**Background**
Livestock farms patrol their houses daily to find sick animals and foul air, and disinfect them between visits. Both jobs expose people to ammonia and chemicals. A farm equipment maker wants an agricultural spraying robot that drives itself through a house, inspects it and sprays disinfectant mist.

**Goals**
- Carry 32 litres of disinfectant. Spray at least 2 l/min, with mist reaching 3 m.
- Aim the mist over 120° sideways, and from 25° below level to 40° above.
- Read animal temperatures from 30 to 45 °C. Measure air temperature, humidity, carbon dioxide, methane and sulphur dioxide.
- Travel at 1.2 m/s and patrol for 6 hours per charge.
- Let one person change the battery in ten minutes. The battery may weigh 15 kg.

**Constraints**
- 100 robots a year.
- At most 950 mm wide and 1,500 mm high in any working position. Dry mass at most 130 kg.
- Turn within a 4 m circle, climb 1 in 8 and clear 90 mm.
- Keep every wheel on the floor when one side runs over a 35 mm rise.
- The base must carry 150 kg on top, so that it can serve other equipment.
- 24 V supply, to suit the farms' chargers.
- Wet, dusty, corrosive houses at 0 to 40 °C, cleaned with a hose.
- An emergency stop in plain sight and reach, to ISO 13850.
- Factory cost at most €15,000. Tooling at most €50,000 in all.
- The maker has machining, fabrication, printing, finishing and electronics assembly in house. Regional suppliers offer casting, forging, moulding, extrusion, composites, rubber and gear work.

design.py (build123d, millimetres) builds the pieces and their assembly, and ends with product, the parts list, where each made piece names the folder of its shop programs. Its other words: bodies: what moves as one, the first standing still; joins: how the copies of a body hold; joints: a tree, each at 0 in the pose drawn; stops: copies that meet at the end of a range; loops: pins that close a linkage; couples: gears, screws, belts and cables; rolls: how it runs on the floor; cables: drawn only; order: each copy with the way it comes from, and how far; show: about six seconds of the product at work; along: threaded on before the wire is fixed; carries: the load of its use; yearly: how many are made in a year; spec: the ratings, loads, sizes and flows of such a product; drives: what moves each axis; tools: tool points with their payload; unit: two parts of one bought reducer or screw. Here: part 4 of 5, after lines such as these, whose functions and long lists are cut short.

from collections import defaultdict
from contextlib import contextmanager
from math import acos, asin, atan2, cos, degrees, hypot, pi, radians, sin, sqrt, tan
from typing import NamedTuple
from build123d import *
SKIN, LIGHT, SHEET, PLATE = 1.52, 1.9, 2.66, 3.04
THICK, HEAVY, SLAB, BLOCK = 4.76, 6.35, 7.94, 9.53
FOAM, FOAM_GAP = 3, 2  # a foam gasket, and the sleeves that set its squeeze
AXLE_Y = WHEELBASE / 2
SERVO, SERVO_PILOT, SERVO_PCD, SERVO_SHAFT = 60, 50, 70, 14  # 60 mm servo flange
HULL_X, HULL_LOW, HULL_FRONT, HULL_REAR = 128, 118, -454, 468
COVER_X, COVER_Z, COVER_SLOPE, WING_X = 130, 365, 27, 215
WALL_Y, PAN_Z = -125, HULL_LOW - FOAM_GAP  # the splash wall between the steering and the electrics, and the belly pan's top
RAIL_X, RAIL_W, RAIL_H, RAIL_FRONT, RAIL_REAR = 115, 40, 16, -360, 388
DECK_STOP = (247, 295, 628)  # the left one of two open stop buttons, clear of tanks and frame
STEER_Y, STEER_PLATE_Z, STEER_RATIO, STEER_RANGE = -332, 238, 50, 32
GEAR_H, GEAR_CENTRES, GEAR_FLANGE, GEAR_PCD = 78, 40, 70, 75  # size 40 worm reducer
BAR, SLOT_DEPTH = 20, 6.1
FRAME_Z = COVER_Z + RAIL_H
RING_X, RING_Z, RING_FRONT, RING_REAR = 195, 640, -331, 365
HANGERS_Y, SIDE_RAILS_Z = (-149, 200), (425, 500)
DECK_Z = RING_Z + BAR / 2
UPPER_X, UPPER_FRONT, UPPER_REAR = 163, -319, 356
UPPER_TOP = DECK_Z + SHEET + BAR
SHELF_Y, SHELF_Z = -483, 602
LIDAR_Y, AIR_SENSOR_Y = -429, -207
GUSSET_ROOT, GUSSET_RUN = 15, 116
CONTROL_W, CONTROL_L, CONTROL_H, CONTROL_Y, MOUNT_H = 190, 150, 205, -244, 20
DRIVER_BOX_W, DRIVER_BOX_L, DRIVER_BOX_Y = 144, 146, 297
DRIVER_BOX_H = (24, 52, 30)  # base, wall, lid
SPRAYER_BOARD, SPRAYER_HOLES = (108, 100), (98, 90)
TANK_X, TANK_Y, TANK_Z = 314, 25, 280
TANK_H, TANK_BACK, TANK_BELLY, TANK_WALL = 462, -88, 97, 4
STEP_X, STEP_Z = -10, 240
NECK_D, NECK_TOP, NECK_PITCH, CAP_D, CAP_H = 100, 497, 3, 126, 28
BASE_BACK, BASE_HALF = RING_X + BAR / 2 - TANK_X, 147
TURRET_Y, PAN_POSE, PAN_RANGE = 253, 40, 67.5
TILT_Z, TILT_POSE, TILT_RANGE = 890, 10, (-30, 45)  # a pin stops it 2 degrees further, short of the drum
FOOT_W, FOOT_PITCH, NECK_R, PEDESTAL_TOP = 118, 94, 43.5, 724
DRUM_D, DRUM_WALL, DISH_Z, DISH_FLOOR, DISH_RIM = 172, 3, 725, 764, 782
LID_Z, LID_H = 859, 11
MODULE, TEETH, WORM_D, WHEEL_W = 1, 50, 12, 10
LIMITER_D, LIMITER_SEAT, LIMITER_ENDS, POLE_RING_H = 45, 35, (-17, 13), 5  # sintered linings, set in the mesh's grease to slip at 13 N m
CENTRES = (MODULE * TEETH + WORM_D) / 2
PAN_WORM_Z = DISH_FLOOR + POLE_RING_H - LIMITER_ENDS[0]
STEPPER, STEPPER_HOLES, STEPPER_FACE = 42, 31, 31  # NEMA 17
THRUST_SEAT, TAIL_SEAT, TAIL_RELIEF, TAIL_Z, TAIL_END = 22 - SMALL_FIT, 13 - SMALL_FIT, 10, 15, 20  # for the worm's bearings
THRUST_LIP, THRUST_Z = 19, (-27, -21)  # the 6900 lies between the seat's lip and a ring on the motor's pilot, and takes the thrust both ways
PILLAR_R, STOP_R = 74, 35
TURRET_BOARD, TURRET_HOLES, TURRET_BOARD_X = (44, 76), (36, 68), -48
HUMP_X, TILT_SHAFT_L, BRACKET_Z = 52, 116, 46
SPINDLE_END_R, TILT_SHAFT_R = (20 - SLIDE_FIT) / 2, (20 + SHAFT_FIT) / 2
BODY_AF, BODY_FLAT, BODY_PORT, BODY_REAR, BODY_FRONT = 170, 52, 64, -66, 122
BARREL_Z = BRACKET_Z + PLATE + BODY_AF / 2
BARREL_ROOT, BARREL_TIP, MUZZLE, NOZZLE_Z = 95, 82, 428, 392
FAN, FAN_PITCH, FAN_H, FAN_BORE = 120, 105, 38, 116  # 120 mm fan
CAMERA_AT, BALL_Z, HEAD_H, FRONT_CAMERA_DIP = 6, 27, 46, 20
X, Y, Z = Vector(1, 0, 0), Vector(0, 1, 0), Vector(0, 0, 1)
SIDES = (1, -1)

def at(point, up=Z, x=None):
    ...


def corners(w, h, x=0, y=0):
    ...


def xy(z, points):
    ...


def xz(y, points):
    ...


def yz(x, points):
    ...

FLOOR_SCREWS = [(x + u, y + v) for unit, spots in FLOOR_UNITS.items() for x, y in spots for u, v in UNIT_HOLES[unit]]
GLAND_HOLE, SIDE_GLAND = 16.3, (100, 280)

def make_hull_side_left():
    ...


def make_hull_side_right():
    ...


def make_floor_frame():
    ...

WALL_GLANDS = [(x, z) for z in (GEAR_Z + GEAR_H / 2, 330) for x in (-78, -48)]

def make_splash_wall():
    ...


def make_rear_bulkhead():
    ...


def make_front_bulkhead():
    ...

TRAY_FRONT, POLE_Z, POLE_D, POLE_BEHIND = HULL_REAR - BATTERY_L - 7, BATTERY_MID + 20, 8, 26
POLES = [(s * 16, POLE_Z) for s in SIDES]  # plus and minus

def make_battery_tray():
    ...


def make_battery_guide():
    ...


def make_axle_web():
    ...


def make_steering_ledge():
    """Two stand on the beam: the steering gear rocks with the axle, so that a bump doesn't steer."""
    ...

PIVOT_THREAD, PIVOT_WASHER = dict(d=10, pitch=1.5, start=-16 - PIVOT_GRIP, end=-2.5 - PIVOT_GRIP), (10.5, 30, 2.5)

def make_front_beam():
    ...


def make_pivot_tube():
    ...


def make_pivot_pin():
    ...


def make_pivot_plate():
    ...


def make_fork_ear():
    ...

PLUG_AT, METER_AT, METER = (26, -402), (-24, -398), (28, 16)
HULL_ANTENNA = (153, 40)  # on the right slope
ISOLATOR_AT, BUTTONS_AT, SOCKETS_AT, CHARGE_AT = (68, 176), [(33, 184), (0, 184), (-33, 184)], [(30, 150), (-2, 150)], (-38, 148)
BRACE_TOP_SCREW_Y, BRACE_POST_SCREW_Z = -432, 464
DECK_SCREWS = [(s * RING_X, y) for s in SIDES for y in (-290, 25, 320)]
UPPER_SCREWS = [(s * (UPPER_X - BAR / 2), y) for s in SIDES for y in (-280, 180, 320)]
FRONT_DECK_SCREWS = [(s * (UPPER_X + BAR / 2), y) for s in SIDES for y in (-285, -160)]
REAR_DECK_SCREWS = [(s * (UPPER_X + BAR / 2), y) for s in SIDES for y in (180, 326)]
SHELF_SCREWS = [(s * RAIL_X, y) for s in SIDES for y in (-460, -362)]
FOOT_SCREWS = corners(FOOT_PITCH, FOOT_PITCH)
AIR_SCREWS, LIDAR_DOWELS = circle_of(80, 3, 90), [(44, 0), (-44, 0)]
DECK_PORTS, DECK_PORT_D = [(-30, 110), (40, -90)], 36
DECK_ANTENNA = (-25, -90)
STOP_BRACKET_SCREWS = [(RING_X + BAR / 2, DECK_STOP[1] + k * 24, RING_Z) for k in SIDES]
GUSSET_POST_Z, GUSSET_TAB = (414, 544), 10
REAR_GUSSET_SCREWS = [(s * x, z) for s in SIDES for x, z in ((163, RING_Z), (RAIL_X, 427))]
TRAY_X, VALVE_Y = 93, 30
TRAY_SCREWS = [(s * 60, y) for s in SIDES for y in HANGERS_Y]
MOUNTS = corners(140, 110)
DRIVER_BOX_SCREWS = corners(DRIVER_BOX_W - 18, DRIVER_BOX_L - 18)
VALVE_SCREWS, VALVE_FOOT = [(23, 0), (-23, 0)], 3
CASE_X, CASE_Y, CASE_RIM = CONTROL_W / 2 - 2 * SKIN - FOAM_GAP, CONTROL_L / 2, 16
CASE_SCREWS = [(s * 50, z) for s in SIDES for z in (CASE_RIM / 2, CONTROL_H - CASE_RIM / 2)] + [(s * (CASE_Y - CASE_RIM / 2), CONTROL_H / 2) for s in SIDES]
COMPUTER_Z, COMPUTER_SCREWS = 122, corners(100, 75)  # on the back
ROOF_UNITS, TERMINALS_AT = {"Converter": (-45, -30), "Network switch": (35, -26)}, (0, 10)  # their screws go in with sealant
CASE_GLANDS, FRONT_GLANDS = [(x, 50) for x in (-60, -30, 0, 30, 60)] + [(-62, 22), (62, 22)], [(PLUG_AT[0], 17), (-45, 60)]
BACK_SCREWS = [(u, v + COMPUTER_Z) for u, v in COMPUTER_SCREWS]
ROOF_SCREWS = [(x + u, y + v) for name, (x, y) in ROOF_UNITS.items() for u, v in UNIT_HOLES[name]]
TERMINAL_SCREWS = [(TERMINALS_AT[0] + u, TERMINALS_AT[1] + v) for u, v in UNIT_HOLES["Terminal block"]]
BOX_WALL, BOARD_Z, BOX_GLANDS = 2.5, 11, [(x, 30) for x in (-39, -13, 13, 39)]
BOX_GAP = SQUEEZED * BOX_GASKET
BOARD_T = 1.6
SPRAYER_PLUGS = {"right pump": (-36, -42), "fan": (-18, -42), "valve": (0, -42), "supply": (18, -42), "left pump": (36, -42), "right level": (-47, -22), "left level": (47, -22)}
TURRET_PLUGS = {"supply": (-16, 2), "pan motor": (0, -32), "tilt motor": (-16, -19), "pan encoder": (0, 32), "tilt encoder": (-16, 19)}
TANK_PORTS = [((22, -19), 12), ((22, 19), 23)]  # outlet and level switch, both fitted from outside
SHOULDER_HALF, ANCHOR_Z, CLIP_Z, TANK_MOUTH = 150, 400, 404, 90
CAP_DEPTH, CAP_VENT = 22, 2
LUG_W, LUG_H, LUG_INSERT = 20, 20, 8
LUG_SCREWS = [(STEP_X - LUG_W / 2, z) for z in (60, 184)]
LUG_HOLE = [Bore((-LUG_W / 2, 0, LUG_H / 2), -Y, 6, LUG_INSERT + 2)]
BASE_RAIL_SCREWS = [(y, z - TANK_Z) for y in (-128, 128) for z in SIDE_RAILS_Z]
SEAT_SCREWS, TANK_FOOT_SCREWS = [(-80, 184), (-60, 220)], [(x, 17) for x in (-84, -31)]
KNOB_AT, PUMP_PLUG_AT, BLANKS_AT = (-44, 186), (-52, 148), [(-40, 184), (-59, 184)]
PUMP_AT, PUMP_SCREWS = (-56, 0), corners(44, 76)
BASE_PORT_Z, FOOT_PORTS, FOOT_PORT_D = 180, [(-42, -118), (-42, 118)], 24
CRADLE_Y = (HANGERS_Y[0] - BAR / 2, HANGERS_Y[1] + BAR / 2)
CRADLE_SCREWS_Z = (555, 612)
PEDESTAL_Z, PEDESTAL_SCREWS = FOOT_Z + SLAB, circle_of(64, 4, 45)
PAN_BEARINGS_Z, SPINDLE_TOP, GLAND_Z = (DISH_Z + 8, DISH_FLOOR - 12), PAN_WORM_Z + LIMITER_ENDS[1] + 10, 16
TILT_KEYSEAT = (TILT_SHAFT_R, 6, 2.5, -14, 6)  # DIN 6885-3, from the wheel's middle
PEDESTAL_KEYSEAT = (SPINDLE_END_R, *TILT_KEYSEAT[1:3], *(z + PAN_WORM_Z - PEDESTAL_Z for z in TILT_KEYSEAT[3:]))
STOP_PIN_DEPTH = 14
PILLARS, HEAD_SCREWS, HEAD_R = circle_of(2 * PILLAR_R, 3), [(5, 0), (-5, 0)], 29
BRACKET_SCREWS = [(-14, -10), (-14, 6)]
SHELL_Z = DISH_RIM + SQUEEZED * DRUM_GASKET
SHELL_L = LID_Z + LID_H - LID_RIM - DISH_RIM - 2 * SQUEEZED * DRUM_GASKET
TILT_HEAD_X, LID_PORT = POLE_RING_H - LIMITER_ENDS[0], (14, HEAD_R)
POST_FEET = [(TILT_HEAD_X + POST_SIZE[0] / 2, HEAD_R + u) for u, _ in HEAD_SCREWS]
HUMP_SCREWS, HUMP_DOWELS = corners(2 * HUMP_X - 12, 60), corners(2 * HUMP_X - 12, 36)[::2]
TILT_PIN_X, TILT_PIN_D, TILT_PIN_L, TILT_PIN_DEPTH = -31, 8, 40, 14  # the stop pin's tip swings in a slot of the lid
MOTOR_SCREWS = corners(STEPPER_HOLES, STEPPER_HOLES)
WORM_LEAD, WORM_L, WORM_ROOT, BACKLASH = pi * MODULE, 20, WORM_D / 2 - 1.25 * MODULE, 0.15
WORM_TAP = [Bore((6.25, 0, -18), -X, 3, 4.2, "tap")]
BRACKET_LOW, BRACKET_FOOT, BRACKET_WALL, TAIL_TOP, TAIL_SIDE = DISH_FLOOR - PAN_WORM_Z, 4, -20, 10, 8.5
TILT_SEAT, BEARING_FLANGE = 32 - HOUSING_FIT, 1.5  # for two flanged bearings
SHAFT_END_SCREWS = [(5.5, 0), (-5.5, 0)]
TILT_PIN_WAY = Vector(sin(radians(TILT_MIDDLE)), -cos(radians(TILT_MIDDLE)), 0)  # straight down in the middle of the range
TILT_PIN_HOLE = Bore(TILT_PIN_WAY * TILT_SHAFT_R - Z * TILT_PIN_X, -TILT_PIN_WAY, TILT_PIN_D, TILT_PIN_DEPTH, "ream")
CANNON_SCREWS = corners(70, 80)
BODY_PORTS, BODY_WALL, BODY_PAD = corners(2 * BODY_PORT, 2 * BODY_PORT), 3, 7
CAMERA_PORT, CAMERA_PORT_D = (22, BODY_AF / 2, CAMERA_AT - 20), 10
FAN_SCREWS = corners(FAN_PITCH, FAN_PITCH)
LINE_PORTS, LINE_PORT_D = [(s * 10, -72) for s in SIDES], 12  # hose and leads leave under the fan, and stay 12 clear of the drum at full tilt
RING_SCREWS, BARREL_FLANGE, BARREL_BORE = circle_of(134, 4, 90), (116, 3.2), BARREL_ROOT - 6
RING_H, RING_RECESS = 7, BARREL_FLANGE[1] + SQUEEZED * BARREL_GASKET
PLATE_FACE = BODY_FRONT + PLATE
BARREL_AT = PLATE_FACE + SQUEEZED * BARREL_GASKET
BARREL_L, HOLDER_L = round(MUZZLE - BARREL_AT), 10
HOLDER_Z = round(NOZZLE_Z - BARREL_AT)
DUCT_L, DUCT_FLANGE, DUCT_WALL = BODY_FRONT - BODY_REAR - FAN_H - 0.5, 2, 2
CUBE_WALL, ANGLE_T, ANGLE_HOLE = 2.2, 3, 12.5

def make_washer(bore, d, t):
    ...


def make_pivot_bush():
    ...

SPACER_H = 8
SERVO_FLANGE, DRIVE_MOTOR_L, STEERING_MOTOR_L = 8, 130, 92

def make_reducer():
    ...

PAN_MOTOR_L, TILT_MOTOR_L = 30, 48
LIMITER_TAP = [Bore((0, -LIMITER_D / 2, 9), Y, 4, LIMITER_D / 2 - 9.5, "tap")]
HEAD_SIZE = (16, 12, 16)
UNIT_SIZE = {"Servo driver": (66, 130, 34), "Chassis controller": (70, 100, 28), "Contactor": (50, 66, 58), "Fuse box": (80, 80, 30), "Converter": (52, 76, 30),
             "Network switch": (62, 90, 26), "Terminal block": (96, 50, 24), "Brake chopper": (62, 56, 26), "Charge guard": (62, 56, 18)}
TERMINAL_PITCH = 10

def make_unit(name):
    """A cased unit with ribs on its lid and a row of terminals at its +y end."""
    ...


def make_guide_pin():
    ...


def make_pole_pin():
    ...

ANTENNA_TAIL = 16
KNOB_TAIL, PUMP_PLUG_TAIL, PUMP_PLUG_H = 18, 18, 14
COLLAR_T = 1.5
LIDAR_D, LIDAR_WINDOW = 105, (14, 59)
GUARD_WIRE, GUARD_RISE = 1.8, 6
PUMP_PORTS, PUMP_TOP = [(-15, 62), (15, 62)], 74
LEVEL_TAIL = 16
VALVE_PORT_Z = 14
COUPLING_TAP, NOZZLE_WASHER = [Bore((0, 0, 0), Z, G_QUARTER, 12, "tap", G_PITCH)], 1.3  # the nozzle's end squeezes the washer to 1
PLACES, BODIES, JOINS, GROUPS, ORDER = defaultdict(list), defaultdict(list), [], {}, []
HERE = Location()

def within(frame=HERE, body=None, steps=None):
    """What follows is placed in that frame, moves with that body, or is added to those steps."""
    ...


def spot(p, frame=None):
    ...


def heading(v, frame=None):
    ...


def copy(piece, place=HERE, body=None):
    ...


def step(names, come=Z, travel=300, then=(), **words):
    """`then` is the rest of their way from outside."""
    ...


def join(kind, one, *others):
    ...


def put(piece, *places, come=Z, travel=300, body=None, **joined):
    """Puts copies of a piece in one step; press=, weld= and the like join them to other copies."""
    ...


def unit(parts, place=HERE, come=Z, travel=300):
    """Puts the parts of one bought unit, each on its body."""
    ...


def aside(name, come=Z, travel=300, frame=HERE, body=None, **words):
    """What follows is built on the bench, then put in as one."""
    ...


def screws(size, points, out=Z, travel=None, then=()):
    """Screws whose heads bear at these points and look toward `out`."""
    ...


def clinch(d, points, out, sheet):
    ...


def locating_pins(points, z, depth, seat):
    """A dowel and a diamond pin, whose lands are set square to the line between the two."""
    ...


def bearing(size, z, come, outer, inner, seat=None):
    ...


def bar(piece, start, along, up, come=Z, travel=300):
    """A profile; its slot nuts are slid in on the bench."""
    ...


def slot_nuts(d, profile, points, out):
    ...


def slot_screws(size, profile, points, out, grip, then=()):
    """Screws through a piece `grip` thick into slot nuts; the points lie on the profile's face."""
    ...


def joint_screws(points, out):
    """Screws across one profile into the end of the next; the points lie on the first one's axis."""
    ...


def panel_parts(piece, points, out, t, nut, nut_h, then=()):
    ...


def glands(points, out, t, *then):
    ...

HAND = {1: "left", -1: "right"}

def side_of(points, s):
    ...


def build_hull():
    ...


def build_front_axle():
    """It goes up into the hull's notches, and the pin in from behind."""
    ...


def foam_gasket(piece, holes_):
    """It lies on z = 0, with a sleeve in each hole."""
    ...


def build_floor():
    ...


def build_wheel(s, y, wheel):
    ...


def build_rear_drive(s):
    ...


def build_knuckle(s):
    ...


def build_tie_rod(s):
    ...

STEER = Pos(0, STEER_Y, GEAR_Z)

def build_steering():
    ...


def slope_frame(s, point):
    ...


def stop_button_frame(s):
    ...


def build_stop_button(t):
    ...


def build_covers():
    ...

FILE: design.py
CONTROL = Pos(0, CONTROL_Y, FRAME_Z + MOUNT_H)
DRIVER_BOX = Pos(0, DRIVER_BOX_Y, FRAME_Z)


def build_control_box():
    with aside("control box", frame=CONTROL):
        case = put("Control case")
        front = put("Control front", at((0, SKIN - CASE_Y, 0), -Y, X), come=-Y, weld=case)
        for s in SIDES:
            with aside("control frame", frame=door_frame(s)):
                clinch(4, xy(0, CASE_SCREWS), -Z, put("Control frame", weld=[case, front]))
        put("Rubber mount", *[Pos(x, y, -MOUNT_H) for x, y in MOUNTS], come=-Z)
        for k in SIDES:
            screws("Button screw M5x8", xy(SKIN, [p for p in MOUNTS if p[1] * k > 0]), Z, 40, [-k * 20 * Y, 200 * X])
        glands(xz(CASE_Y, CASE_GLANDS), Y, SKIN, 20 * Z, 200 * X)
        glands(xz(-CASE_Y, FRONT_GLANDS), -Y, SKIN, 40 * Z, 200 * X)
        step([copy("Terminal block", Pos(*TERMINALS_AT, SKIN))], Z, 40, [200 * X])
        screws("Button screw M4x8", xy(0, TERMINAL_SCREWS), -Z)
        for name, (x, y) in ROOF_UNITS.items():
            step([copy(name, at((x, y, CONTROL_H - SKIN), -Z, X))], -Z, 60, [20 * Y, 250 * X])
        screws("Button screw M4x8", xy(CONTROL_H, ROOF_SCREWS))
        step([copy("Computer", at((0, CASE_Y - SKIN, COMPUTER_Z), -Y, X))], -Y, 18, [250 * X])
        screws("Button screw M4x8", xz(CASE_Y, BACK_SCREWS), Y)
    screws("Button screw M5x8", [(x, y + CONTROL_Y, FRAME_Z - SHEET) for x, y in MOUNTS], -Z)


def door_frame(s):
    return at((s * CASE_X, 0, 0), s * X, s * Y)


def build_control_doors():
    for s in SIDES:
        with within(CONTROL * door_frame(s) * Pos(0, 0, SKIN)):
            foam_gasket("Control gasket", CASE_SCREWS)
            put(f"Control door {HAND[s]}", Pos(0, 0, FOAM_GAP))
            screws("Button screw M4x8", xy(FOAM_GAP + SKIN, CASE_SCREWS))


def build_driver_box():
    base, wall, _ = DRIVER_BOX_H
    with within(DRIVER_BOX):
        put("Driver box base")
        put("Sprayer board", Pos(0, 0, BOARD_Z))
        screws("Tapping screw 2.9x9.5", xy(BOARD_Z + BOARD_T, corners(*SPRAYER_HOLES)))
        put("Box gasket", Pos(0, 0, base - BOX_GAP))
        with aside("driver box wall", frame=Pos(0, 0, base)):
            put("Driver box wall")
            glands(xz(-DRIVER_BOX_L / 2, BOX_GLANDS), -Y, BOX_WALL)
        screws("Tapping screw 4.2x38", xy(-SHEET, DRIVER_BOX_SCREWS), -Z)
        put("Box gasket", Pos(0, 0, base + wall))
        put("Driver box lid", Pos(0, 0, base + wall))
        screws("Tapping screw 4.2x16", xy(base + wall + 4, DRIVER_BOX_SCREWS), travel=50)

def cube(x, y, z, first, second):
    """A corner cube, screwed into the ends of the profiles that lie that way from it."""
    put("Corner cube", at((x, y, z), first.cross(second), first), come=-first)
    return [(Vector(x, y, z) + way * (BAR / 2 - CUBE_WALL), -way) for way in (first, second)]


def build_frame(rails):
    bars = {}
    with aside("frame"):
        sill_z = FRAME_Z + BAR / 2
        clinch(4, [(x, y + VALVE_Y, FRAME_Z - SHEET) for x, y in VALVE_SCREWS], -Z, put("Tray"))
        for y in HANGERS_Y:
            bars["sill", y] = bar("Sill", (-RING_X - BAR / 2, y, sill_z), X, -Z)
            slot_screws("Button screw M5x8", bars["sill", y], [(*p, FRAME_Z) for p in TRAY_SCREWS if p[1] == y], -Z, SHEET)
        build_control_box()
        build_driver_box()
        with aside("valve", frame=Pos(0, VALVE_Y, FRAME_Z)):
            put("Valve")
            put("Tee", at((0, -22, VALVE_PORT_Z), -Y, X), come=-Y)
        screws("Button screw M4x8", [(x, y + VALVE_Y, FRAME_Z + VALVE_FOOT) for x, y in VALVE_SCREWS])
        for s in SIDES:
            for y, out in zip(HANGERS_Y, (-Y, Y)):
                bars["hanger", s, y] = bar("Hanger", (s * RING_X, y, FRAME_Z + BAR), Z, out)
                joint_screws([(s * RING_X, y, sill_z)], -Z)
            for z in SIDE_RAILS_Z:
                bars["side", s, z] = bar("Side rail", (s * RING_X, HANGERS_Y[0] + BAR / 2, z), Y, Z, s * X)
            for y, out in zip(HANGERS_Y, (-Y, Y)):
                joint_screws([(s * RING_X, y, z) for z in SIDE_RAILS_Z], out)
            bars["ring", s] = bar("Ring side", (s * RING_X, RING_REAR - BAR / 2, RING_Z), -Y, Z)
            joint_screws([(s * RING_X, y, RING_Z) for y in HANGERS_Y], Z)
        for y, inward, post in ((RING_FRONT, Y, "Front post"), (RING_REAR, -Y, "Rear post")):
            with aside("portal", -inward):
                bars["end", y] = bar("Ring end", (BAR / 2 - RING_X, y, RING_Z), X, Z)
                for s in SIDES:
                    bars["post", s, y] = bar(post, (s * RAIL_X, y, FRAME_Z), Z, Y, -Z)
                joint_screws([(s * RAIL_X, y, RING_Z) for s in SIDES], Z)
                if y == RING_FRONT:
                    build_shelf(bars)
            for s in SIDES:
                for p, out in cube(s * RING_X, y, RING_Z, -s * X, inward):
                    screws("Button screw M5x12", [p], out, 35)
    for s, rail in zip(SIDES, rails):
        feet = [(bars["post", s, y], y, way) for y, way in ((RING_FRONT, Y), (RING_REAR, -Y))] + [(bars["sill", y], y, way) for y, way in zip(HANGERS_Y, (Y, -Y))]
        for upright, y, way in feet:
            with within(at(Vector(s * RAIL_X, y, FRAME_Z) + way * BAR / 2, Z, way)):
                put("Corner bracket", come=X, travel=40)
                slot_screws("Button screw M5x8", upright, [(0, 0, BAR / 2)], X, ANGLE_T)
                slot_screws("Button screw M6x10", rail, [(ANGLE_HOLE, 0, 0)], Z, ANGLE_T)
    return bars


def build_shelf(bars):
    for s in SIDES:
        bars["arm", s] = bar("Shelf arm", (s * RAIL_X, RING_FRONT - BAR / 2, SHELF_Z), -Y, Z, -Y)
    joint_screws([(s * RAIL_X, RING_FRONT, SHELF_Z) for s in SIDES], Y)
    bars["shelf"] = bar("Shelf bar", (BAR / 2 - RAIL_X, SHELF_Y, SHELF_Z), X, Z, -Y)
    for s in SIDES:
        for p, out in cube(s * RAIL_X, SHELF_Y, SHELF_Z, -s * X, Y):
            screws("Button screw M5x12", [p], out, 35)
    with aside("brace", -Y):
        clinch(5, [(s * RAIL_X, BRACE_TOP_SCREW_Y, SHELF_Z - BAR / 2 - SHEET) for s in SIDES], -Z, put("Shelf brace"))
    screws("Cap screw M5x20", [(s * RAIL_X, BRACE_TOP_SCREW_Y, SHELF_Z + BAR / 2 - SLOT_DEPTH) for s in SIDES], travel=30)
    for s in SIDES:
        slot_screws("Button screw M5x8", bars["post", s, RING_FRONT], [(s * RAIL_X, RING_FRONT - BAR / 2, BRACE_POST_SCREW_Z)], -Y, SHEET, [-s * RAIL_X * X + 60 * Z, -250 * Y])


FRONT_HEAD = at((0, SHELF_Y, SHELF_Z - BAR / 2), -Z, -X)
FRONT_STUD = Pos(0, 0, BALL_Z) * Rot(0, 0, 180) * Rot(FRONT_CAMERA_DIP, 0, 0)


def build_camera(piece, body, stud):
    step([copy("Ball head"), copy("Ball stud", stud, body)], travel=30)
    with within(stud, body):
        put(piece, Pos(0, 0, HEAD_H - BALL_Z), travel=20)


def build_decks(bars):
    with aside("deck"):
        put("Deck", Pos(0, 0, DECK_Z))
        put("Deck grommet", *[Pos(x, y, DECK_Z) for x, y in DECK_PORTS])
        panel_parts("Antenna", [(*DECK_ANTENNA, DECK_Z + SHEET)], Z, SHEET, "Thin nut M16", 8)
        for s in SIDES:
            bars["upper", s] = bar("Upper rail", (s * UPPER_X, UPPER_REAR, UPPER_TOP - BAR / 2), -Y, Z)
            slot_screws("Button screw M5x8", bars["upper", s], xy(DECK_Z + SHEET, side_of(UPPER_SCREWS, s)), -Z, SHEET)
    with aside("front deck", frame=Pos(0, 0, UPPER_TOP)):
        put("Front deck")
        put("Air sensor", Pos(0, AIR_SENSOR_Y, SHEET))
        screws("Button screw M4x10", [(x, y + AIR_SENSOR_Y, 0) for x, y in AIR_SCREWS], -Z)
    with aside("turret"):
        clinch(6, [(x, y + TURRET_Y, UPPER_TOP) for x, y in FOOT_SCREWS], -Z, put("Rear deck", Pos(0, 0, UPPER_TOP)))
        build_pan()
        build_tilt()
    with aside("lidar", frame=Pos(0, 0, SHELF_Z + BAR / 2)):
        shelf = put("Shelf plate")
        locating_pins([(x, LIDAR_Y) for x, _ in LIDAR_DOWELS], SHEET, SHEET, shelf)
        unit({"Lidar": None, "Lidar window": None}, Pos(0, LIDAR_Y, SHEET))
        screws("Lidar screw 6.35x10", [(0, LIDAR_Y, 0)], -Z)
    for s in SIDES:
        slot_screws("Button screw M5x8", bars["ring", s], xy(DECK_Z, side_of(DECK_SCREWS, s)), Z, SHEET)
        slot_screws("Button screw M5x8", bars["upper", s], xy(UPPER_TOP, side_of(FRONT_DECK_SCREWS, s)), Z, SHEET)
        slot_screws("Button screw M5x10", bars["upper", s], xy(UPPER_TOP, side_of(REAR_DECK_SCREWS, s)), Z, THICK)
        slot_screws("Button screw M5x8", bars["arm", s], xy(SHELF_Z + BAR / 2, side_of(SHELF_SCREWS, s)), Z, SHEET)
    with within(FRONT_HEAD):
        slot_nuts(5, bars["shelf"], [(0, 0, 0)], Z)
        build_camera("Front camera", "front camera", FRONT_STUD)


def build_deck_stop(bars):
    """One on each side; the right one is the left one turned half round."""
    for s, frame in zip(SIDES, (HERE, Pos(0, 2 * DECK_STOP[1], 0) * Rot(0, 0, 180))):
        with within(frame):
            put("Stop bracket", come=X)
            slot_screws("Button screw M5x8", bars["ring", s], STOP_BRACKET_SCREWS, X, PLATE)
            with within(Pos(DECK_STOP)):
                build_stop_button(PLATE)


def tank_frame(s):
    return at((s * TANK_X, TANK_Y, TANK_Z), Z, s * X)


def build_tank(s, bars):
    with within(tank_frame(s)):
        with aside("tank base", X):
            base = put("Tank base")
            put("Deck grommet", at((BASE_BACK, 0, BASE_PORT_Z), X), come=X, travel=10)
        for z in SIDE_RAILS_Z:
            slot_screws("Button screw M5x8", bars["side", s, z], yz(BASE_BACK, [p for p in BASE_RAIL_SCREWS if p[1] == z - TANK_Z]), X, SHEET)
        with aside("pump", X):
            foot = put("Tank foot")
            put("Foot grommet", *[Pos(x, y, -SHEET) for x, y in FOOT_PORTS], travel=10)
            for k in SIDES:
                clinch(5, xz(k * (BASE_HALF - 2 * SHEET), TANK_FOOT_SCREWS), -k * Y, foot)
            with within(Pos(*PUMP_AT, 0)):
                put("Pump")
                screws("Button screw M4x10", xy(-SHEET, PUMP_SCREWS), -Z)
                for piece, (x, y) in zip(("Check valve", "Pump inlet"), PUMP_PORTS):
                    put(piece, Pos(x, y, PUMP_TOP))
        with aside("seat"):
            seat = put("Tank seat")
            for k in SIDES:
                clinch(5, xz(k * (BASE_HALF - 2 * SHEET), SEAT_SCREWS), -k * Y, seat)
        for k in SIDES:
            screws("Button screw M5x8", xz(k * BASE_HALF, SEAT_SCREWS + TANK_FOOT_SCREWS), k * Y)
        panel_parts("Speed knob", xz(-BASE_HALF, [KNOB_AT]), -Y, SHEET, "Thin nut M10", 5)
        panel_parts("Pump plug", xz(-BASE_HALF, [PUMP_PLUG_AT]), -Y, SHEET, "Thin nut M16", 8)
        put("Blanking plug", *[at(p, Y) for p in xz(BASE_HALF, BLANKS_AT)], come=Y, travel=10, snap=base)
        with aside("tank", X):
            tank = put("Tank")
            neck = put("Filler neck", Pos(0, 0, TANK_H), weld=tank)  # spin-welded
            put("Strap anchor", *[at((TANK_BACK, k * 42, ANCHOR_Z), -X, Y) for k in SIDES], come=-X, weld=tank)  # hot-plate welds
            put("Lance clip", at((4, SHOULDER_HALF, CLIP_Z), X, -Z), come=Y, weld=tank)
            for k in SIDES:
                for _, z in LUG_SCREWS:
                    with within(at((STEP_X, k * (BASE_HALF - SHEET), z - k * LUG_H / 2), k * Z, X)):
                        lug = put("Tank lug", come=-X, travel=40, weld=tank)
                        put("Insert M5x8", at(LUG_HOLE[0].at, Y), come=Y, travel=12, press=lug)
            (outlet, _), (level, _) = TANK_PORTS
            tail = put("Tank outlet", Pos(*outlet, 0), come=-Z, travel=20, weld=tank)
            unit({"Level switch": None, "Level seal": None}, Pos(*level, 0), -Z, 70)
        for k in SIDES:
            screws("Button screw M5x10", xz(k * BASE_HALF, LUG_SCREWS), k * Y)
        put("Hose elbow", at((*outlet, 0), Z, Vector(FOOT_PORTS[0]) - Vector(outlet)), come=-Z, travel=40, press=tail)  # its collet grips the tail, and its O-ring seals
        put("Filler basket", Pos(0, 0, NECK_TOP), rests=neck)
        put("Cap gasket", Pos(0, 0, NECK_TOP))
        put("Tank cap", Pos(0, 0, NECK_TOP + FOAM_GAP - CAP_DEPTH))
    put(f"Cradle {HAND[s]}", come=s * X)
    for y, face, out in zip(HANGERS_Y, CRADLE_Y, (-Y, Y)):
        slot_screws("Button screw M5x8", bars["hanger", s, y], [(s * RING_X, face, z) for z in CRADLE_SCREWS_Z], out, PLATE)


def build_gussets(bars):
    for y, way in ((RING_FRONT, 1), (RING_REAR, -1)):
        for s in SIDES:
            put(f"Side gusset {HAND[s * way]}", at((0, y, 0), Z, way * X), come=s * X, travel=20)
            slot_screws("Button screw M5x8", bars["post", s, y], [(s * (RAIL_X + BAR / 2), y, z) for z in GUSSET_POST_Z], s * X, SHEET)
            slot_screws("Button screw M5x8", bars["ring", s], [(s * (RING_X + BAR / 2), y + way * (GUSSET_ROOT + GUSSET_RUN + GUSSET_TAB), RING_Z)], s * X, SHEET)
    face = RING_REAR + BAR / 2
    put("Rear gusset", at((0, face + SHEET, 0), -Y, X), come=Y)
    for x, z in REAR_GUSSET_SCREWS:
        slot_screws("Button screw M5x8", bars["end", RING_REAR] if z == RING_Z else bars["post", 1 if x > 0 else -1, RING_REAR], [(x, face, z)], Y, SHEET)


TURRET = Pos(0, TURRET_Y, 0)
PAN = TURRET * Rot(0, 0, PAN_POSE)
TILT = PAN * Pos(0, 0, TILT_Z) * Rot(TILT_POSE, 0, 0)
CANNON = TILT * at((0, 0, BARREL_Z), Y, -X)
PAN_WORM, TILT_WORM = PAN * at((CENTRES, 0, PAN_WORM_Z), Y, -X), PAN * at((0, -CENTRES, TILT_Z), Z, Y)
TILT_WHEEL = TILT * at((0, 0, 0), -X, -Y)
THERMAL_HEAD = CANNON * at((0, BODY_AF / 2, CAMERA_AT), Y, -X)


def build_worm(motor, body, pose, seat, socket=0, **words):
    """The worm with its thrust bearing, set on the flat of the motor's shaft."""
    with aside("worm", -Z, 70, **words):
        spin = Rot(0, 0, pose * TEETH)
        step([copy(motor, Pos(0, 0, -STEPPER_FACE) * Rot(0, 0, socket)), copy("Stepper rotor", spin * Pos(0, 0, -STEPPER_FACE), body)])
        put("Thrust ring", travel=40)
        with aside("worm and bearing", travel=40):
            worm = put("Worm", spin, body=body)
            join("press", bearing("6900", THRUST_Z[0], -Z, "pan", body, seat)[1], worm)
            put("E-clip 8", Pos(0, 0, THRUST_Z[0] - 1), come=-X, travel=20, body=body)
        with within(spin, body):
            put("Set screw M3x4", at((6, 0, WORM_TAP[0].at[2]), X), come=X, travel=10)


def build_worm_wheel(**words):
    """The wheel is driven by friction, between the linings of its limiter; the pole ring keeps to the shaft."""
    with aside("worm wheel", **words):
        hub = put("Limiter hub")
        put("Worm wheel", come=-Z)
        put("Limiter nut", come=-Z)
        put("Encoder ring", Pos(0, 0, LIMITER_ENDS[0] - POLE_RING_H), come=-Z, glue=hub)


def put_key(seat, shaft):
    r, _, depth, z0, z1 = seat
    put("Key 6x4x20", Pos(r - depth, 0, (z0 + z1) / 2), come=X, press=shaft)


def encoder_head(frame):
    """In a frame on the pole ring's far face, it looks at the ring's rim across 0.5."""
    with within(frame):
        put("Encoder head", Pos(0, HEAD_R, 0))
        screws("Cap screw M3x16", [(u, HEAD_R, 10) for u, _ in HEAD_SCREWS])


def build_pan():
    with aside("pedestal", frame=TURRET * Pos(0, 0, PEDESTAL_Z)):
        pedestal = put("Pedestal")
        put_key(PEDESTAL_KEYSEAT, pedestal)
        put("Dowel 8x20", Pos(0, STOP_R, PEDESTAL_TOP - PEDESTAL_Z - STOP_PIN_DEPTH), press=pedestal)
        put("Gland M12", at((0, 1.5 - NECK_R, GLAND_Z), -Y, X), come=-Y)
        put("Turret foot", Pos(0, 0, -SLAB), come=-Z)
        screws("Sunk screw M6x20", xy(-SLAB, PEDESTAL_SCREWS), -Z)
    screws("Cap screw M6x20", [(x, y + TURRET_Y, PEDESTAL_Z) for x, y in FOOT_SCREWS], travel=150)
    with aside("dish", frame=PAN, body="pan"):
        dish = put("Pan dish", Pos(0, 0, DISH_Z))
        bearing("6005", PAN_BEARINGS_Z[0], -Z, "pan", "chassis", dish)
        put("Pan spacer", Pos(0, 0, DISH_Z), body="chassis")
        bearing("6005", PAN_BEARINGS_Z[1], Z, "pan", "chassis", dish)
        put("Shaft seal", Pos(0, 0, DISH_Z + 0.5), come=-Z, press=dish)
        encoder_head(Pos(0, 0, DISH_FLOOR))
        posts = corners(*TURRET_HOLES, TURRET_BOARD_X)
        put("Board spacer", *[Pos(x, y, DISH_FLOOR) for x, y in posts])
        put("Turret board", Pos(TURRET_BOARD_X, 0, DISH_FLOOR + SPACER_H))
        screws("Button screw M3x6", xy(DISH_FLOOR + SPACER_H + BOARD_T, posts))
        put("Pillar", *[Pos(x, y, DISH_FLOOR) for x, y in PILLARS])
        screws("Cap screw M4x16", xy(DISH_FLOOR - 6, PILLARS), -Z, 40)
    with within(TURRET * Pos(0, 0, PAN_WORM_Z)):
        build_worm_wheel(travel=120)
        put("Shaft nut", Pos(0, 0, LIMITER_ENDS[1]))
    with aside("pan drive", frame=PAN_WORM, body="pan", path=[heading((2.4, 0.8, 0), PAN), heading((7, 7.4, 0), PAN), [0, 0, 150]]):
        bracket = put("Worm bracket")
        bearing("686", TAIL_Z, -Z, "pan", "pan worm", bracket)
        build_worm("Pan motor", "pan worm", PAN_POSE, bracket)
        screws("Cap screw M3x35", xy(4 - STEPPER_FACE - PAN_MOTOR_L, [p for p in MOTOR_SCREWS if p[0] < 0]), -Z)
    with within(PAN_WORM, "pan"):
        screws("Cap screw M4x12", [(x, BRACKET_LOW + BRACKET_FOOT, z) for x, z in BRACKET_SCREWS], Y, 120)
    for piece, z in (("Drum gasket", DISH_RIM), ("Drum shell", SHELL_Z), ("Drum gasket", SHELL_Z + SHELL_L)):
        put(piece, PAN * Pos(0, 0, z), body="pan")


def build_tilt():
    with aside("tilt drive", body="pan"):
        with within(PAN):
            lid = put("Drum lid", Pos(0, 0, LID_Z))
            locating_pins(HUMP_DOWELS, LID_Z + LID_H, 4, lid)
            put("Head post", Pos(POST_FEET[0][0], HEAD_R, LID_Z + LID_H))
            screws("Cap screw M3x16", xy(LID_Z, POST_FEET), -Z)
            encoder_head(at((TILT_HEAD_X, 0, TILT_Z), -X, Z))
        with aside("hump"):  # bedded on the lid in flange sealant
            housing = put("Tilt housing", PAN * Pos(0, 0, TILT_Z))
            with within(TILT_WORM):
                bearing("686", TAIL_Z, -Z, "pan", "tilt worm", housing)
            with within(TILT_WHEEL, "tilt"):
                build_worm_wheel(path=[[0, 0, -80]])
                with aside("tilt shaft"):
                    shaft = put("Tilt shaft")
                    put_key(TILT_KEYSEAT, shaft)
                screws("Set screw M4x12", [(0, -TILT_SHAFT_R - 12, LIMITER_TAP[0].at[2])], -Y)
                put("Dowel 8x40", at(Vector(TILT_PIN_HOLE.at) - TILT_PIN_WAY * TILT_PIN_DEPTH, TILT_PIN_WAY), come=TILT_PIN_WAY, travel=60, press=shaft)
                for out in (Z, -Z):
                    with within(at(out * (HUMP_X + BEARING_FLANGE), -out)):
                        join("press", bearing("F6804", 0, -Z, "pan", "tilt", housing)[1], shaft)
        with within(PAN):
            screws("Cap screw M4x20", xy(LID_Z, HUMP_SCREWS), -Z)
        with within(TILT_WORM):
            build_worm("Tilt motor", "tilt worm", TILT_POSE, lid, 90, lead=WORM_LEAD, at=spot((0, 0, 0)))
            screws("Cap screw M3x50", xy(4 - STEPPER_FACE - TILT_MOTOR_L, MOTOR_SCREWS), -Z)
    with within(PAN, "pan"):
        screws("Sunk screw M4x20", xy(LID_Z + LID_H, PILLARS))
    with within(TILT, "tilt"):
        for s in SIDES:
            put("Tilt spacer", at((s * (HUMP_X + BEARING_FLANGE), 0, 0), s * X), come=s * X)


def build_cannon():
    with aside("cannon", Y, frame=CANNON, body="tilt"):
        put("Cannon body")
        put("Camera grommet", at(Vector(CAMERA_PORT) - Y * BODY_WALL, Y), come=Y, travel=10)
        with aside("fan", -Z, frame=Pos(0, 0, BODY_REAR)):
            put("Fan plate", Pos(0, 0, -PLATE))
            put("Line grommet", *[at(p, -Z) for p in xy(0, LINE_PORTS)], come=-Z, travel=10)
            unit({"Fan": None, "Fan rotor": "fan"})
            put("Duct", Pos(0, 0, FAN_H))
            screws("Cap screw M4x50", xy(-PLATE, FAN_SCREWS), -Z)
            put("Lock nut M4", *[Pos(x, y, FAN_H + DUCT_FLANGE) for x, y in FAN_SCREWS], travel=20)
        put("Fan guard", at((0, 0, BODY_REAR - PLATE), -Z, X), come=-Z)
        screws("Button screw M4x16", xy(BODY_REAR - PLATE - GUARD_WIRE, BODY_PORTS), -Z)
        with aside("barrel plate"):
            clinch(4, xy(BODY_FRONT, RING_SCREWS), -Z, put("Barrel plate", Pos(0, 0, BODY_FRONT)))
        screws("Button screw M4x12", xy(PLATE_FACE, BODY_PORTS))
        put("Barrel gasket", Pos(0, 0, PLATE_FACE))
        with aside("barrel", frame=Pos(0, 0, BARREL_AT)):
            put("Barrel")
            put("Nozzle", Pos(0, 0, HOLDER_Z))
            with aside("coupling", frame=at((0, 0, HOLDER_Z - HOLDER_L), -Z, X)):
                put("Hose coupling")
                put("Nozzle washer", Pos(0, 0, COUPLING_TAP[0].depth - NOZZLE_WASHER), come=-Z, travel=20)
        put("Barrel ring", Pos(0, 0, PLATE_FACE), travel=350)
        screws("Sunk screw M4x12", xy(PLATE_FACE + RING_H, RING_SCREWS))
        put("Tilt bracket", CANNON.inverse() * TILT, come=-Y)
        screws("Button screw M5x10", xz(-BODY_AF / 2 - PLATE, CANNON_SCREWS), -Y)
    with within(TILT, "tilt"):
        for s in SIDES:
            screws("Sunk screw M4x16", [(s * (TILT_SHAFT_L / 2 + PLATE), 0, z) for z, _ in SHAFT_END_SCREWS], s * X)
    with within(THERMAL_HEAD, "tilt"):
        build_camera("Thermal camera", "thermal camera", Pos(0, 0, BALL_Z))


def build_robot():
    build_hull()
    build_front_axle()
    for s in SIDES:
        build_rear_drive(s)
        build_knuckle(s)
        build_tie_rod(s)
    build_steering()
    build_floor()
    rails = build_covers()
    for s in SIDES:
        for y, end in ((-AXLE_Y, "front"), (AXLE_Y, "rear")):
            build_wheel(s, y, f"{HAND[s]} {end} wheel")
    bars = build_frame(rails)
    build_decks(bars)
    for s in SIDES:
        build_tank(s, bars)
    build_control_doors()
    build_gussets(bars)
    build_deck_stop(bars)
    build_cannon()


def order():
    """The groups, then the main steps. A group of one step is put as that step's copies."""
    def written(steps):
        steps = [{**s, "put": [n for name in s["put"] for n in (GROUPS[name[1:]][0]["put"] if name[0] == "@" and len(GROUPS[name[1:]]) == 1 else [name])]} for s in steps]
        return [{"put": steps[0]["put"]}, *steps[1:]]

    return [{"group": name, "steps": written(steps)} for name, steps in GROUPS.items() if len(steps) > 1] + written(ORDER)


def copies(piece, shape):
    return [shape.moved(place) for place in PLACES[piece]]


build_robot()


# ---------------------------------------------------------------- cables and hoses

def on(body, frame, *points):
    return [(body, frame * Pos(p)) for p in points]


def cable(d, colour, *points, bend=0):
    """A line through corners, which are rounded. A corner is (x, y, z) on the chassis, or comes from on()."""
    bodies, spots = zip(*[(p[0], p[1].position) if isinstance(tuple(p)[0], str) else ("chassis", Vector(p)) for p in points])
    legs = [b - a for a, b in zip(spots, spots[1:])]
    needs = [0, *(max(bend, 3.4 * d) * tan(radians(u.get_angle(v)) / 2) for u, v in zip(legs, legs[1:])), 0]
    shares = [min(1, 0.96 * leg.length / max(a + b, 0.1)) for leg, a, b in zip(legs, needs, needs[1:])]
    through = [(bodies[0], spots[0], legs[0])]
    for k in range(1, len(legs)):
        cut = needs[k] * min(shares[k - 1:k + 1])
        through += [(bodies[k], spots[k] + leg.normalized() * way * cut, leg) for leg, way in ((legs[k - 1], -1), (legs[k], 1))]
    through.append((bodies[-1], spots[-1], legs[-1]))
    return {"d": d, "finish": f"{colour} rubber", "through": [[body, [round(v, 2) for v in p], [round(v, 4) for v in way.normalized()]] for body, p, way in through]}


def terminal(name, k, rise, number=1):
    """Terminal k of a cased unit, and a corner `rise` off it."""
    w, l, h = UNIT_SIZE[name]
    return [tuple((PLACES[name][number - 1] * Pos(TERMINAL_PITCH * (k - (w // TERMINAL_PITCH - 1) / 2), l / 2 - 7, h - 3 + off)).position) for off in (0, rise)]


def link(d, colour, start, *between, end, bend=0):
    return cable(d, colour, *start, *between, *end[::-1], bend=bend)


NEGATIVE, BATTERY, MAIN, CONTROLS_IN, WORK_IN, BRANCHES, CHARGE = range(7)  # the fuse box's terminals
SWITCHED, COIL, MIRROR, PRECHARGE, LINE = range(5)  # the contactor's
CAN, SENSORS, TOP_PLUG, STOP_LOOP, SAFETY, PANEL, SUPPLY = range(7)  # the chassis controller's


def wall_gland(k, dx=0):
    """The way forward through a gland of the splash wall."""
    x, z = WALL_GLANDS[k]
    return [(x + dx, WALL_Y + 50, z), (x + dx, WALL_Y - 42, z)]


def side_gland(s, dz):
    """The way in through the gland in a hull side, and forward past the battery."""
    y, z = SIDE_GLAND
    return [(s * 172, y, z + dz), (s * 100, y, z + dz), (s * 100, -40, z + dz)]


def aft(x, z):
    """A lane to the rear panel, between the drive motors."""
    return [(x, 80, z), (x, 392, z)]


def hull_cables():
    plug_y, tails, controller = TRAY_FRONT - POLE_BEHIND, HULL_REAR + SKIN, "Chassis controller"
    lever, gear_end = (ISOLATOR_AT[0], tails - 42, ISOLATOR_AT[1]), STEER_Y + GEAR_FLANGE + STEERING_MOTOR_L
    found = [link(6, colour, [(x, plug_y, z), (x, -20, z), (x / 2 - 36, -20, 215)], end=terminal("Fuse box", k, 38)) for colour, (x, z), k in zip(("red", "black"), POLES, (BATTERY, NEGATIVE))]
    found += [link(6, "red", terminal("Fuse box", MAIN, 29), *aft(4, 172), (lever[0], 392, 172), end=[(lever[0], lever[1], 172)]),
              link(6, "red", [(lever[0], lever[1], 180), (lever[0], 400, 180), (11, 400, 180), (11, 110, 180), (-58, 60, 195)], end=terminal("Contactor", LINE, 24)),
              link(4, "red", terminal("Contactor", LINE, 16), end=terminal("Fuse box", CONTROLS_IN, 44)),
              link(4, "red", terminal("Contactor", SWITCHED, 22), end=terminal("Fuse box", WORK_IN, 50)),
              link(4, "yellow", terminal(controller, SAFETY, 76), end=terminal("Contactor", COIL, 46)),  # coil, mirror contact and precharge
              link(3, "red", terminal("Fuse box", BRANCHES, 20), end=terminal(controller, SUPPLY, 22)),
              link(6, "red", terminal("Contactor", SWITCHED, 26), *aft(-4, 186), (40, 392, 196), end=terminal("Brake chopper", 4, 26)),
              link(4, "red", [(CHARGE_AT[0], tails - 24, CHARGE_AT[1]), (CHARGE_AT[0], 418, CHARGE_AT[1])], end=terminal("Charge guard", 3, 30)),
              link(4, "red", terminal("Charge guard", 0, 30), *aft(-12, 175)[::-1], end=terminal("Fuse box", CHARGE, 32))]
    for number, lift in ((1, 0), (2, 4), (3, 8)):
        found += [link(5, "red", terminal("Contactor", SWITCHED, 24 + lift), end=terminal("Servo driver", 0, 48 + lift, number)),
                  link(5, "black", terminal("Fuse box", NEGATIVE, 42 + lift), end=terminal("Servo driver", 1, 38 + lift, number)),
                  link(3, "blue", terminal(controller, CAN, 18 + lift), end=terminal("Servo driver", 2, 12 + lift, number)),
                  link(3, "yellow", terminal(controller, SAFETY, 24 + lift), end=terminal("Servo driver", 3, 18 + lift, number))]  # safe torque off
    for d, k, colour, x, z in ((7, 4, "orange", 46, 172), (4, 5, "green", 28, 178)):  # phases with brake, and encoder
        face, (u, v) = SERVO / 2 - 4 * (x < 38), WALL_GLANDS[k - 4]
        found += [link(d, colour, terminal("Servo driver", k, z - 147, number), (s * x, 240, z), end=[(s * x, AXLE_Y - face, z)]) for s, number in ((-1, 1), (1, 3))]
        lead = gear_end - (32 if k == 4 else 9)  # the leads hang in a bow, since the motor rocks with the axle
        found.append(link(d, colour, terminal("Servo driver", k, 44, 2), (u, 30, 191), (u, -60, 225), *wall_gland(k - 4), (u + 10, lead - 22, v - 30),
                          end=on("front axle", HERE, (GEAR_CENTRES - face, lead, v), (GEAR_CENTRES - face - 24, lead, v))))
    plug = COVER_Z - 20
    found += [link(3, "grey", [*on("front axle", STEER, (0, 23, GEAR_H + 14), (0, 70, GEAR_H + 14)), (5, -205, 322), *wall_gland(3, 2.5)[::-1]], end=terminal(controller, SENSORS, 90)),
              link(7, "black", terminal("Fuse box", BRANCHES, 70), (-78, -30, 330), *wall_gland(2), (-78, -402, 330), (PLUG_AT[0] - 30, -425, 318), end=[(*PLUG_AT, plug), (*PLUG_AT, 318)]),
              link(4, "blue", terminal(controller, TOP_PLUG, 100), *wall_gland(3, -2), (-60, -250, 338), (-60, -385, 338), end=[(PLUG_AT[0] - 5, PLUG_AT[1], plug), (PLUG_AT[0] - 5, PLUG_AT[1], 330)]),
              link(2, "black", [(*METER_AT, COVER_Z - 16), (*METER_AT, 338), (-54, -380, 342), (-54, -230, 342), *[(x, y, z + 3) for x, y, z in wall_gland(3)[::-1]]], end=terminal("Fuse box", BRANCHES, 60)),
              link(2, "black", on("chassis", slope_frame(-1, HULL_ANTENNA), (0, 0, -ANTENNA_TAIL), (0, 0, -34)), (-172, 70, 290), *side_gland(-1, 3), end=terminal(controller, SENSORS, 110))]

    def stop_lead(s, k):
        return [*on("chassis", stop_button_frame(s), (4 * k, 0, COLLAR_T - 44), (4 * k, 0, -62)), (s * 172, 140, 272), *[(x, y + 1.6 * k, z) for x, y, z in side_gland(s, -1)]]

    found += [link(3, "yellow", stop_lead(s, -1), end=terminal(controller, STOP_LOOP, 80 + 10 * s)) for s in SIDES] + [link(3, "yellow", stop_lead(1, 1), end=stop_lead(-1, 1))]
    for k, (x, z) in enumerate(BUTTONS_AT + SOCKETS_AT):
        found.append(link(3, "grey", [(x, tails - (32 if k < 3 else 22), z), (x, 418, z)], *aft(4 * k - 8, 160)[::-1], end=terminal(controller, PANEL, 19)))
    return found


def case_gland(k):
    """The way out through a gland in the control box's back."""
    x, z = CASE_GLANDS[k]
    return [(x, CONTROL_Y + CASE_Y + y, FRAME_Z + MOUNT_H + z) for y in (-18, 52)]


def box_way(k, plug, dx=0):
    """The way from a plug of the sprayer board out through a gland."""
    (x, z), (u, v), wall = BOX_GLANDS[k], SPRAYER_PLUGS[plug], DRIVER_BOX_Y - DRIVER_BOX_L / 2
    z += FRAME_Z + DRIVER_BOX_H[0]
    return [(u, DRIVER_BOX_Y + v, FRAME_Z + BOARD_Z + BOARD_T), (u, DRIVER_BOX_Y + v, z - 22), (x + dx, wall + 20, z), (x + dx, wall - 50, z)]


def computer_port(k, drop):
    top = (PLACES["Computer"][0] * Pos(24 * (k - 2), -44, 20)).position
    return [tuple(top), tuple(top - Z * drop)]

def frame_cables():
    front, level = CONTROL_Y - CASE_Y, FRAME_Z + MOUNT_H
    (plug_x, plug_z), (lens_x, lens_z), (port_x, port_y) = *FRONT_GLANDS, DECK_PORTS[1]
    lidar_z, air = SHELF_Z + BAR / 2 + SHEET + 7, UPPER_TOP + SHEET
    found = [link(7, "black", [(plug_x, PLUG_AT[1] + 22, level + plug_z), (plug_x, front + 30, level + plug_z), (plug_x - 20, front + 50, level + 50)], end=terminal("Terminal block", 0, 30)),
             *[link(3, "red", terminal("Terminal block", k + 1, 22), end=terminal("Converter", k, 30)) for k in range(2)],
             link(3, "red", terminal("Converter", 2, 116), end=computer_port(1, 16)), link(3, "red", terminal("Converter", 3, 16), end=terminal("Network switch", 0, 20)),
             link(4, "blue", terminal("Network switch", 1, 124), end=computer_port(2, 20)),
             link(4, "grey", terminal("Terminal block", 3, 16), end=computer_port(3, 20)),  # CAN and RS-485
             link(5, "black", [(*DECK_ANTENNA, DECK_Z + SHEET - ANTENNA_TAIL), (*DECK_ANTENNA, 560), (-62, -100, 470)], *case_gland(5)[::-1], end=computer_port(0, 30)),
             link(4, "yellow", [(*DECK_STOP[:2], DECK_STOP[2] + COLLAR_T - 44), (*DECK_STOP[:2], 555), (205, 240, 555), (160, 235, 555), (150, 150, 540), (75, -60, 440)], *case_gland(6)[::-1],
                  end=terminal("Terminal block", 8, 24)),
             cable(4, "yellow", (-DECK_STOP[0], DECK_STOP[1], DECK_STOP[2] + COLLAR_T - 44), (-DECK_STOP[0], DECK_STOP[1], 548), (-205, 240, 548), (-160, 235, 548), (160, 235, 548), (205, 240, 548),
                   (DECK_STOP[0] + 4, DECK_STOP[1] + 5, 548), (DECK_STOP[0] + 4, DECK_STOP[1] + 5, DECK_STOP[2] + COLLAR_T - 44)),  # from the right deck button to the left
             link(4, "black", [(0, LIDAR_Y + LIDAR_D / 2, lidar_z), (0, -300, lidar_z), (-60, -200, lidar_z), (-60, -117, lidar_z)], *case_gland(0)[::-1], (-60, -270, level + 50), end=terminal("Network switch", 3, 90)),
             link(4, "black", on("front camera", FRONT_HEAD * FRONT_STUD, (0, -22, 35), (0, -42, 35)), (lens_x, -410, 520), (lens_x, -372, level + lens_z), (lens_x, front + 40, level + lens_z), end=terminal("Network switch", 2, 60)),
             link(4, "white", [(84, AIR_SENSOR_Y, air + 22), (104, AIR_SENSOR_Y, air + 22), (128, -165, air + 9), (150, -105, air + 9), (150, -60, air + 9), (port_x, -50, air + 4), (port_x, port_y, air + 4), (port_x, port_y, 560),
                               (-30, -117, 500)], *case_gland(1)[::-1], end=terminal("Terminal block", 4, 26)),
             cable(15, "white", (134, -148, air + 9), (149, -108, air + 9)),
             link(7, "black", box_way(2, "supply"), (30, 100, 451), *case_gland(3)[::-1], end=terminal("Terminal block", 5, 28)),
             link(3, "black", box_way(1, "valve", 2.7), (-10, 120, 429), (0, 90, 429), end=[(0, VALVE_Y + 25, FRAME_Z + 48)])]
    for s, k, loop in ((1, 3, [(215, -200, 345), (165, -205, 400), (150, -170, 425), (140, 20, 430), (60, 110, 435)]), (-1, 0, [(-215, 181, 400), (-150, 181, 408), (-90, 140, 435), (-45, 130, 435)])):
        frame, px, top, knob, plug = tank_frame(s), PUMP_AT[0], BASE_PORT_Z, KNOB_AT, PUMP_PLUG_AT
        (check, port), (inlet, _), (ox, oy), (lx, ly) = *PUMP_PORTS, *[p for p, _ in TANK_PORTS]
        heading_ = (Vector(FOOT_PORTS[0]) - Vector(ox, oy)).normalized()
        found += [cable(10, "#c8d4d8", *on("chassis", frame, Vector(ox, oy, -37) + heading_ * 24, (*FOOT_PORTS[0], -37), (*FOOT_PORTS[0], 200), (px + inlet, port, 200), (px + inlet, port, PUMP_TOP + 24))),
                  cable(8, "black", *on("chassis", frame, (px + check, port, PUMP_TOP + 44), (px + check, port, top), (px + check, 0, top), (-190, 0, top)), (s * 70, VALVE_Y - 39, FRAME_Z + VALVE_PORT_Z),
                        (s * 22, VALVE_Y - 39, FRAME_Z + VALVE_PORT_Z)),
                  cable(4, "black", *on("chassis", frame, (px, -75, 41), (px - 14, -96, 41), (px - 14, -96, knob[1]), (knob[0] - 14, -112, knob[1]), (knob[0], KNOB_TAIL - BASE_HALF, knob[1]))),
                  cable(3, "black", *on("chassis", frame, (knob[0], KNOB_TAIL - BASE_HALF, knob[1] - 2), (knob[0] - 14, -112, knob[1] - 12), (plug[0] - 8, -112, plug[1]), (plug[0], PUMP_PLUG_TAIL - BASE_HALF, plug[1]))),
                  link(4, "black", on("chassis", frame, (plug[0], -BASE_HALF - PUMP_PLUG_H, plug[1] - 20), (plug[0], -BASE_HALF - PUMP_PLUG_H, plug[1] - 55)), *loop, end=box_way(k, f"{HAND[s]} pump", -2 * s)),
                  link(3, "grey", on("chassis", frame, (lx, ly, -LEVEL_TAIL), (lx, ly, -32), (*FOOT_PORTS[1], -32), (*FOOT_PORTS[1], top + 36), (px - 24, 8, top + 7), (-170, 8, top + 7)), (s * 70, 110, 440),
                       end=box_way(k, f"{HAND[s]} level", 2 * s))]
    return found


def turret_cables():
    (x, y), board = DECK_PORTS[0], DISH_FLOOR + SPACER_H + BOARD_T

    def plug(name, rise):
        u, v = TURRET_PLUGS[name]
        return on("pan", PAN, (TURRET_BOARD_X + u, v, board), (TURRET_BOARD_X + u, v, board + rise))

    def entry(k, du=0):
        """The way round the drum, in through a port of the fan plate, and along under the fan."""
        u, v = LINE_PORTS[k]
        return on("pan", PAN, (du - u, -165, 870)) + on("tilt", CANNON, (u + du, v, BODY_REAR - 45), (u + du, v, BODY_REAR + FAN_H + 22))

    def loop(rise):
        return [(x - 7, y - 4 + rise, DECK_Z - 60), (x - 7, y - 4 + rise, DECK_Z + 32), (-125, 25, 715 + rise), (40, -5, 805 + rise), (88, 60, 822 + rise)]

    pan_lead, tilt_lead = (5 - STEPPER_FACE - length for length in (PAN_MOTOR_L, TILT_MOTOR_L))
    gland_z, camera = PEDESTAL_Z + GLAND_Z, THERMAL_HEAD * Pos(0, 0, HEAD_H)
    return [link(5, "black", terminal("Terminal block", 6, 28), *case_gland(4), (x + 6, y + 7, 520), (x + 6, y + 7, gland_z), (0, 160, gland_z), (0, TURRET_Y, gland_z), (0, TURRET_Y, SPINDLE_TOP + 36), end=plug("supply", 75)),
            link(3, "black", on("pan", PAN_WORM, (STEPPER / 2 + 6, 0, pan_lead), (STEPPER / 2 + 24, 0, pan_lead)), end=plug("pan motor", 20)),
            link(3, "black", on("pan", TILT_WORM, (0, STEPPER / 2 + 6, tilt_lead), (0, STEPPER / 2 + 20, tilt_lead)), end=plug("tilt motor", 45)),
            link(2, "grey", on("pan", PAN, (0, HEAD_R + 6, DISH_FLOOR + 10), (0, HEAD_R + 16, DISH_FLOOR + 10), (-20, HEAD_R + 16, board + 20)), end=plug("pan encoder", 20)),
            link(2, "grey", on("pan", PAN, (*LID_PORT, TILT_Z - HEAD_SIZE[0] / 2), (*LID_PORT, LID_Z - 24)), end=plug("tilt encoder", 60)),
            link(8, "black", [(0, VALVE_Y + 38, FRAME_Z + VALVE_PORT_Z), (x + 6, y - 5, FRAME_Z + VALVE_PORT_Z), (x + 6, y - 5, DECK_Z + 36), (45, 5, 715), (85, 75, 815)], *entry(0),
                 end=on("tilt", CANNON, (0, 0, NOZZLE_Z - HOLDER_L - 30), (0, 0, 110), (0, -69, 26)), bend=45),
            link(4, "black", box_way(1, "fan", -2), (x - 7, y - 4, 480), *loop(0), *entry(1, -2),
                 end=on("tilt", CANNON, (-45, -FAN / 2, BODY_REAR + FAN_H - 2), (-45, -72, BODY_REAR + FAN_H + 2), (-32, -72, BODY_REAR + FAN_H + 32)), bend=45),
            cable(15, "black", *[Vector(loop(2)[3]) + (Vector(loop(2)[4]) - Vector(loop(2)[3])) * k for k in (0.35, 0.75)]),
            link(4, "black", terminal("Network switch", 4, 131), *case_gland(2), (x - 7, y, 490), *loop(4), *entry(1, 2), *on("tilt", CANNON, (-45, -62, 10), (-72, -25, 10), (-72, 30, 10), (-35, 68, 0), Vector(CAMERA_PORT) - Y * 22,
                 Vector(CAMERA_PORT) + Y * 22), end=on("thermal camera", camera, (14, -42, 15), (14, -78, 15), (0, -70, -22)), bend=45)]


# Supply rails and what they feed:
#   Main, 24 V: battery (1440 Wh, about 40 km), 80 A fuse, isolator, contactor, three servo drivers of 25 A (60 A peak), each with its motor's phases and encoder; two with a brake.
#     The controller precharges this bus before it closes the contactor; the chopper holds it under 31 V when the motors brake with the battery off it (160 J from full speed).
#   Charge, 24 V: the keyed socket, the charge guard, which leaves the socket dead until a charger feeds it, a 10 A breaker, the battery.
#   Controls, 24 V: from the isolator through a 10 A breaker to the chassis controller, the voltmeter and, by the top plug with CAN, the converter.
#   Work, 24 V: from the contactor through a 15 A breaker and the top plug to the terminal block; from there, with RS-485, to the sprayer board
#     (pumps 2 x 1.7 A, each through its plug and speed knob, fan 2 A, valve 0.2 A, two float switches) and the turret board (steppers 2 x 1.5 A, two read heads at 5 V).
#   Stop loop, 24 V 0.1 A, in two channels: the controller's safety relay, left button, right button and, by the top plug, the deck's two buttons. When it opens, the relay drops the
#     drivers' safe torque off, which lets the brakes fall in, and the contactor, which stops the work and shuts the valve; it resets only if the mirror contact shows the contactor open.
#   Radio: a coaxial lead from the deck's antenna to the computer, and one from the cover's to the chassis controller.
#   12 V 10 A from the converter: the computer, the air sensor (RS-485), and the network switch, which feeds lidar and cameras along their Ethernet leads.
# Thin cables hold both leads and are drawn to one terminal; a gland with several cables has an insert with a hole for each
def cables():
    return hull_cables() + frame_cables() + turret_cables()


if __name__ == "__main__":
    assembly = Compound(children=[
        *copies("Hull side left", make_hull_side_left()),  # Hull side left
        *copies("Rear bulkhead", make_rear_bulkhead()),  # Rear bulkhead
        *copies("Hull side right", make_hull_side_right()),  # Hull side right
        *copies("Battery tray", make_battery_tray()),  # Battery tray
        *copies("Axle web", make_axle_web()),  # Axle web
        *copies("Battery guide", make_battery_guide()),  # Battery guide
        *copies("Pivot plate", make_pivot_plate()),  # Pivot plate
        *copies("Splash wall", make_splash_wall()),  # Splash wall
        *copies("Floor frame", make_floor_frame()),  # Floor frame
        *copies("Guide pin", make_guide_pin()),  # Guide pin
        *copies("Brake chopper", make_unit("Brake chopper")),  # Brake chopper
        *copies("Charge guard", make_unit("Charge guard")),  # Charge guard
        *copies("Front beam", make_front_beam()),  # Front beam
        *copies("Pivot tube", make_pivot_tube()),  # Pivot tube
        *copies("Pivot bush", make_pivot_bush()),  # Pivot bush
        *copies("Pivot pin", make_pivot_pin()),  # Pivot pin
        *copies("Pivot washer", make_washer(*PIVOT_WASHER)),  # Pivot washer
        *copies("Steering ledge", make_steering_ledge()),  # Steering ledge
        *copies("Fork ear", make_fork_ear()),  # Fork ear
        *copies("Front bulkhead", make_front_bulkhead()),  # Front bulkhead
        *copies("Pole pin", make_pole_pin()),  # Pole pin
        *copies("Reducer", make_reducer()),  # Reducer
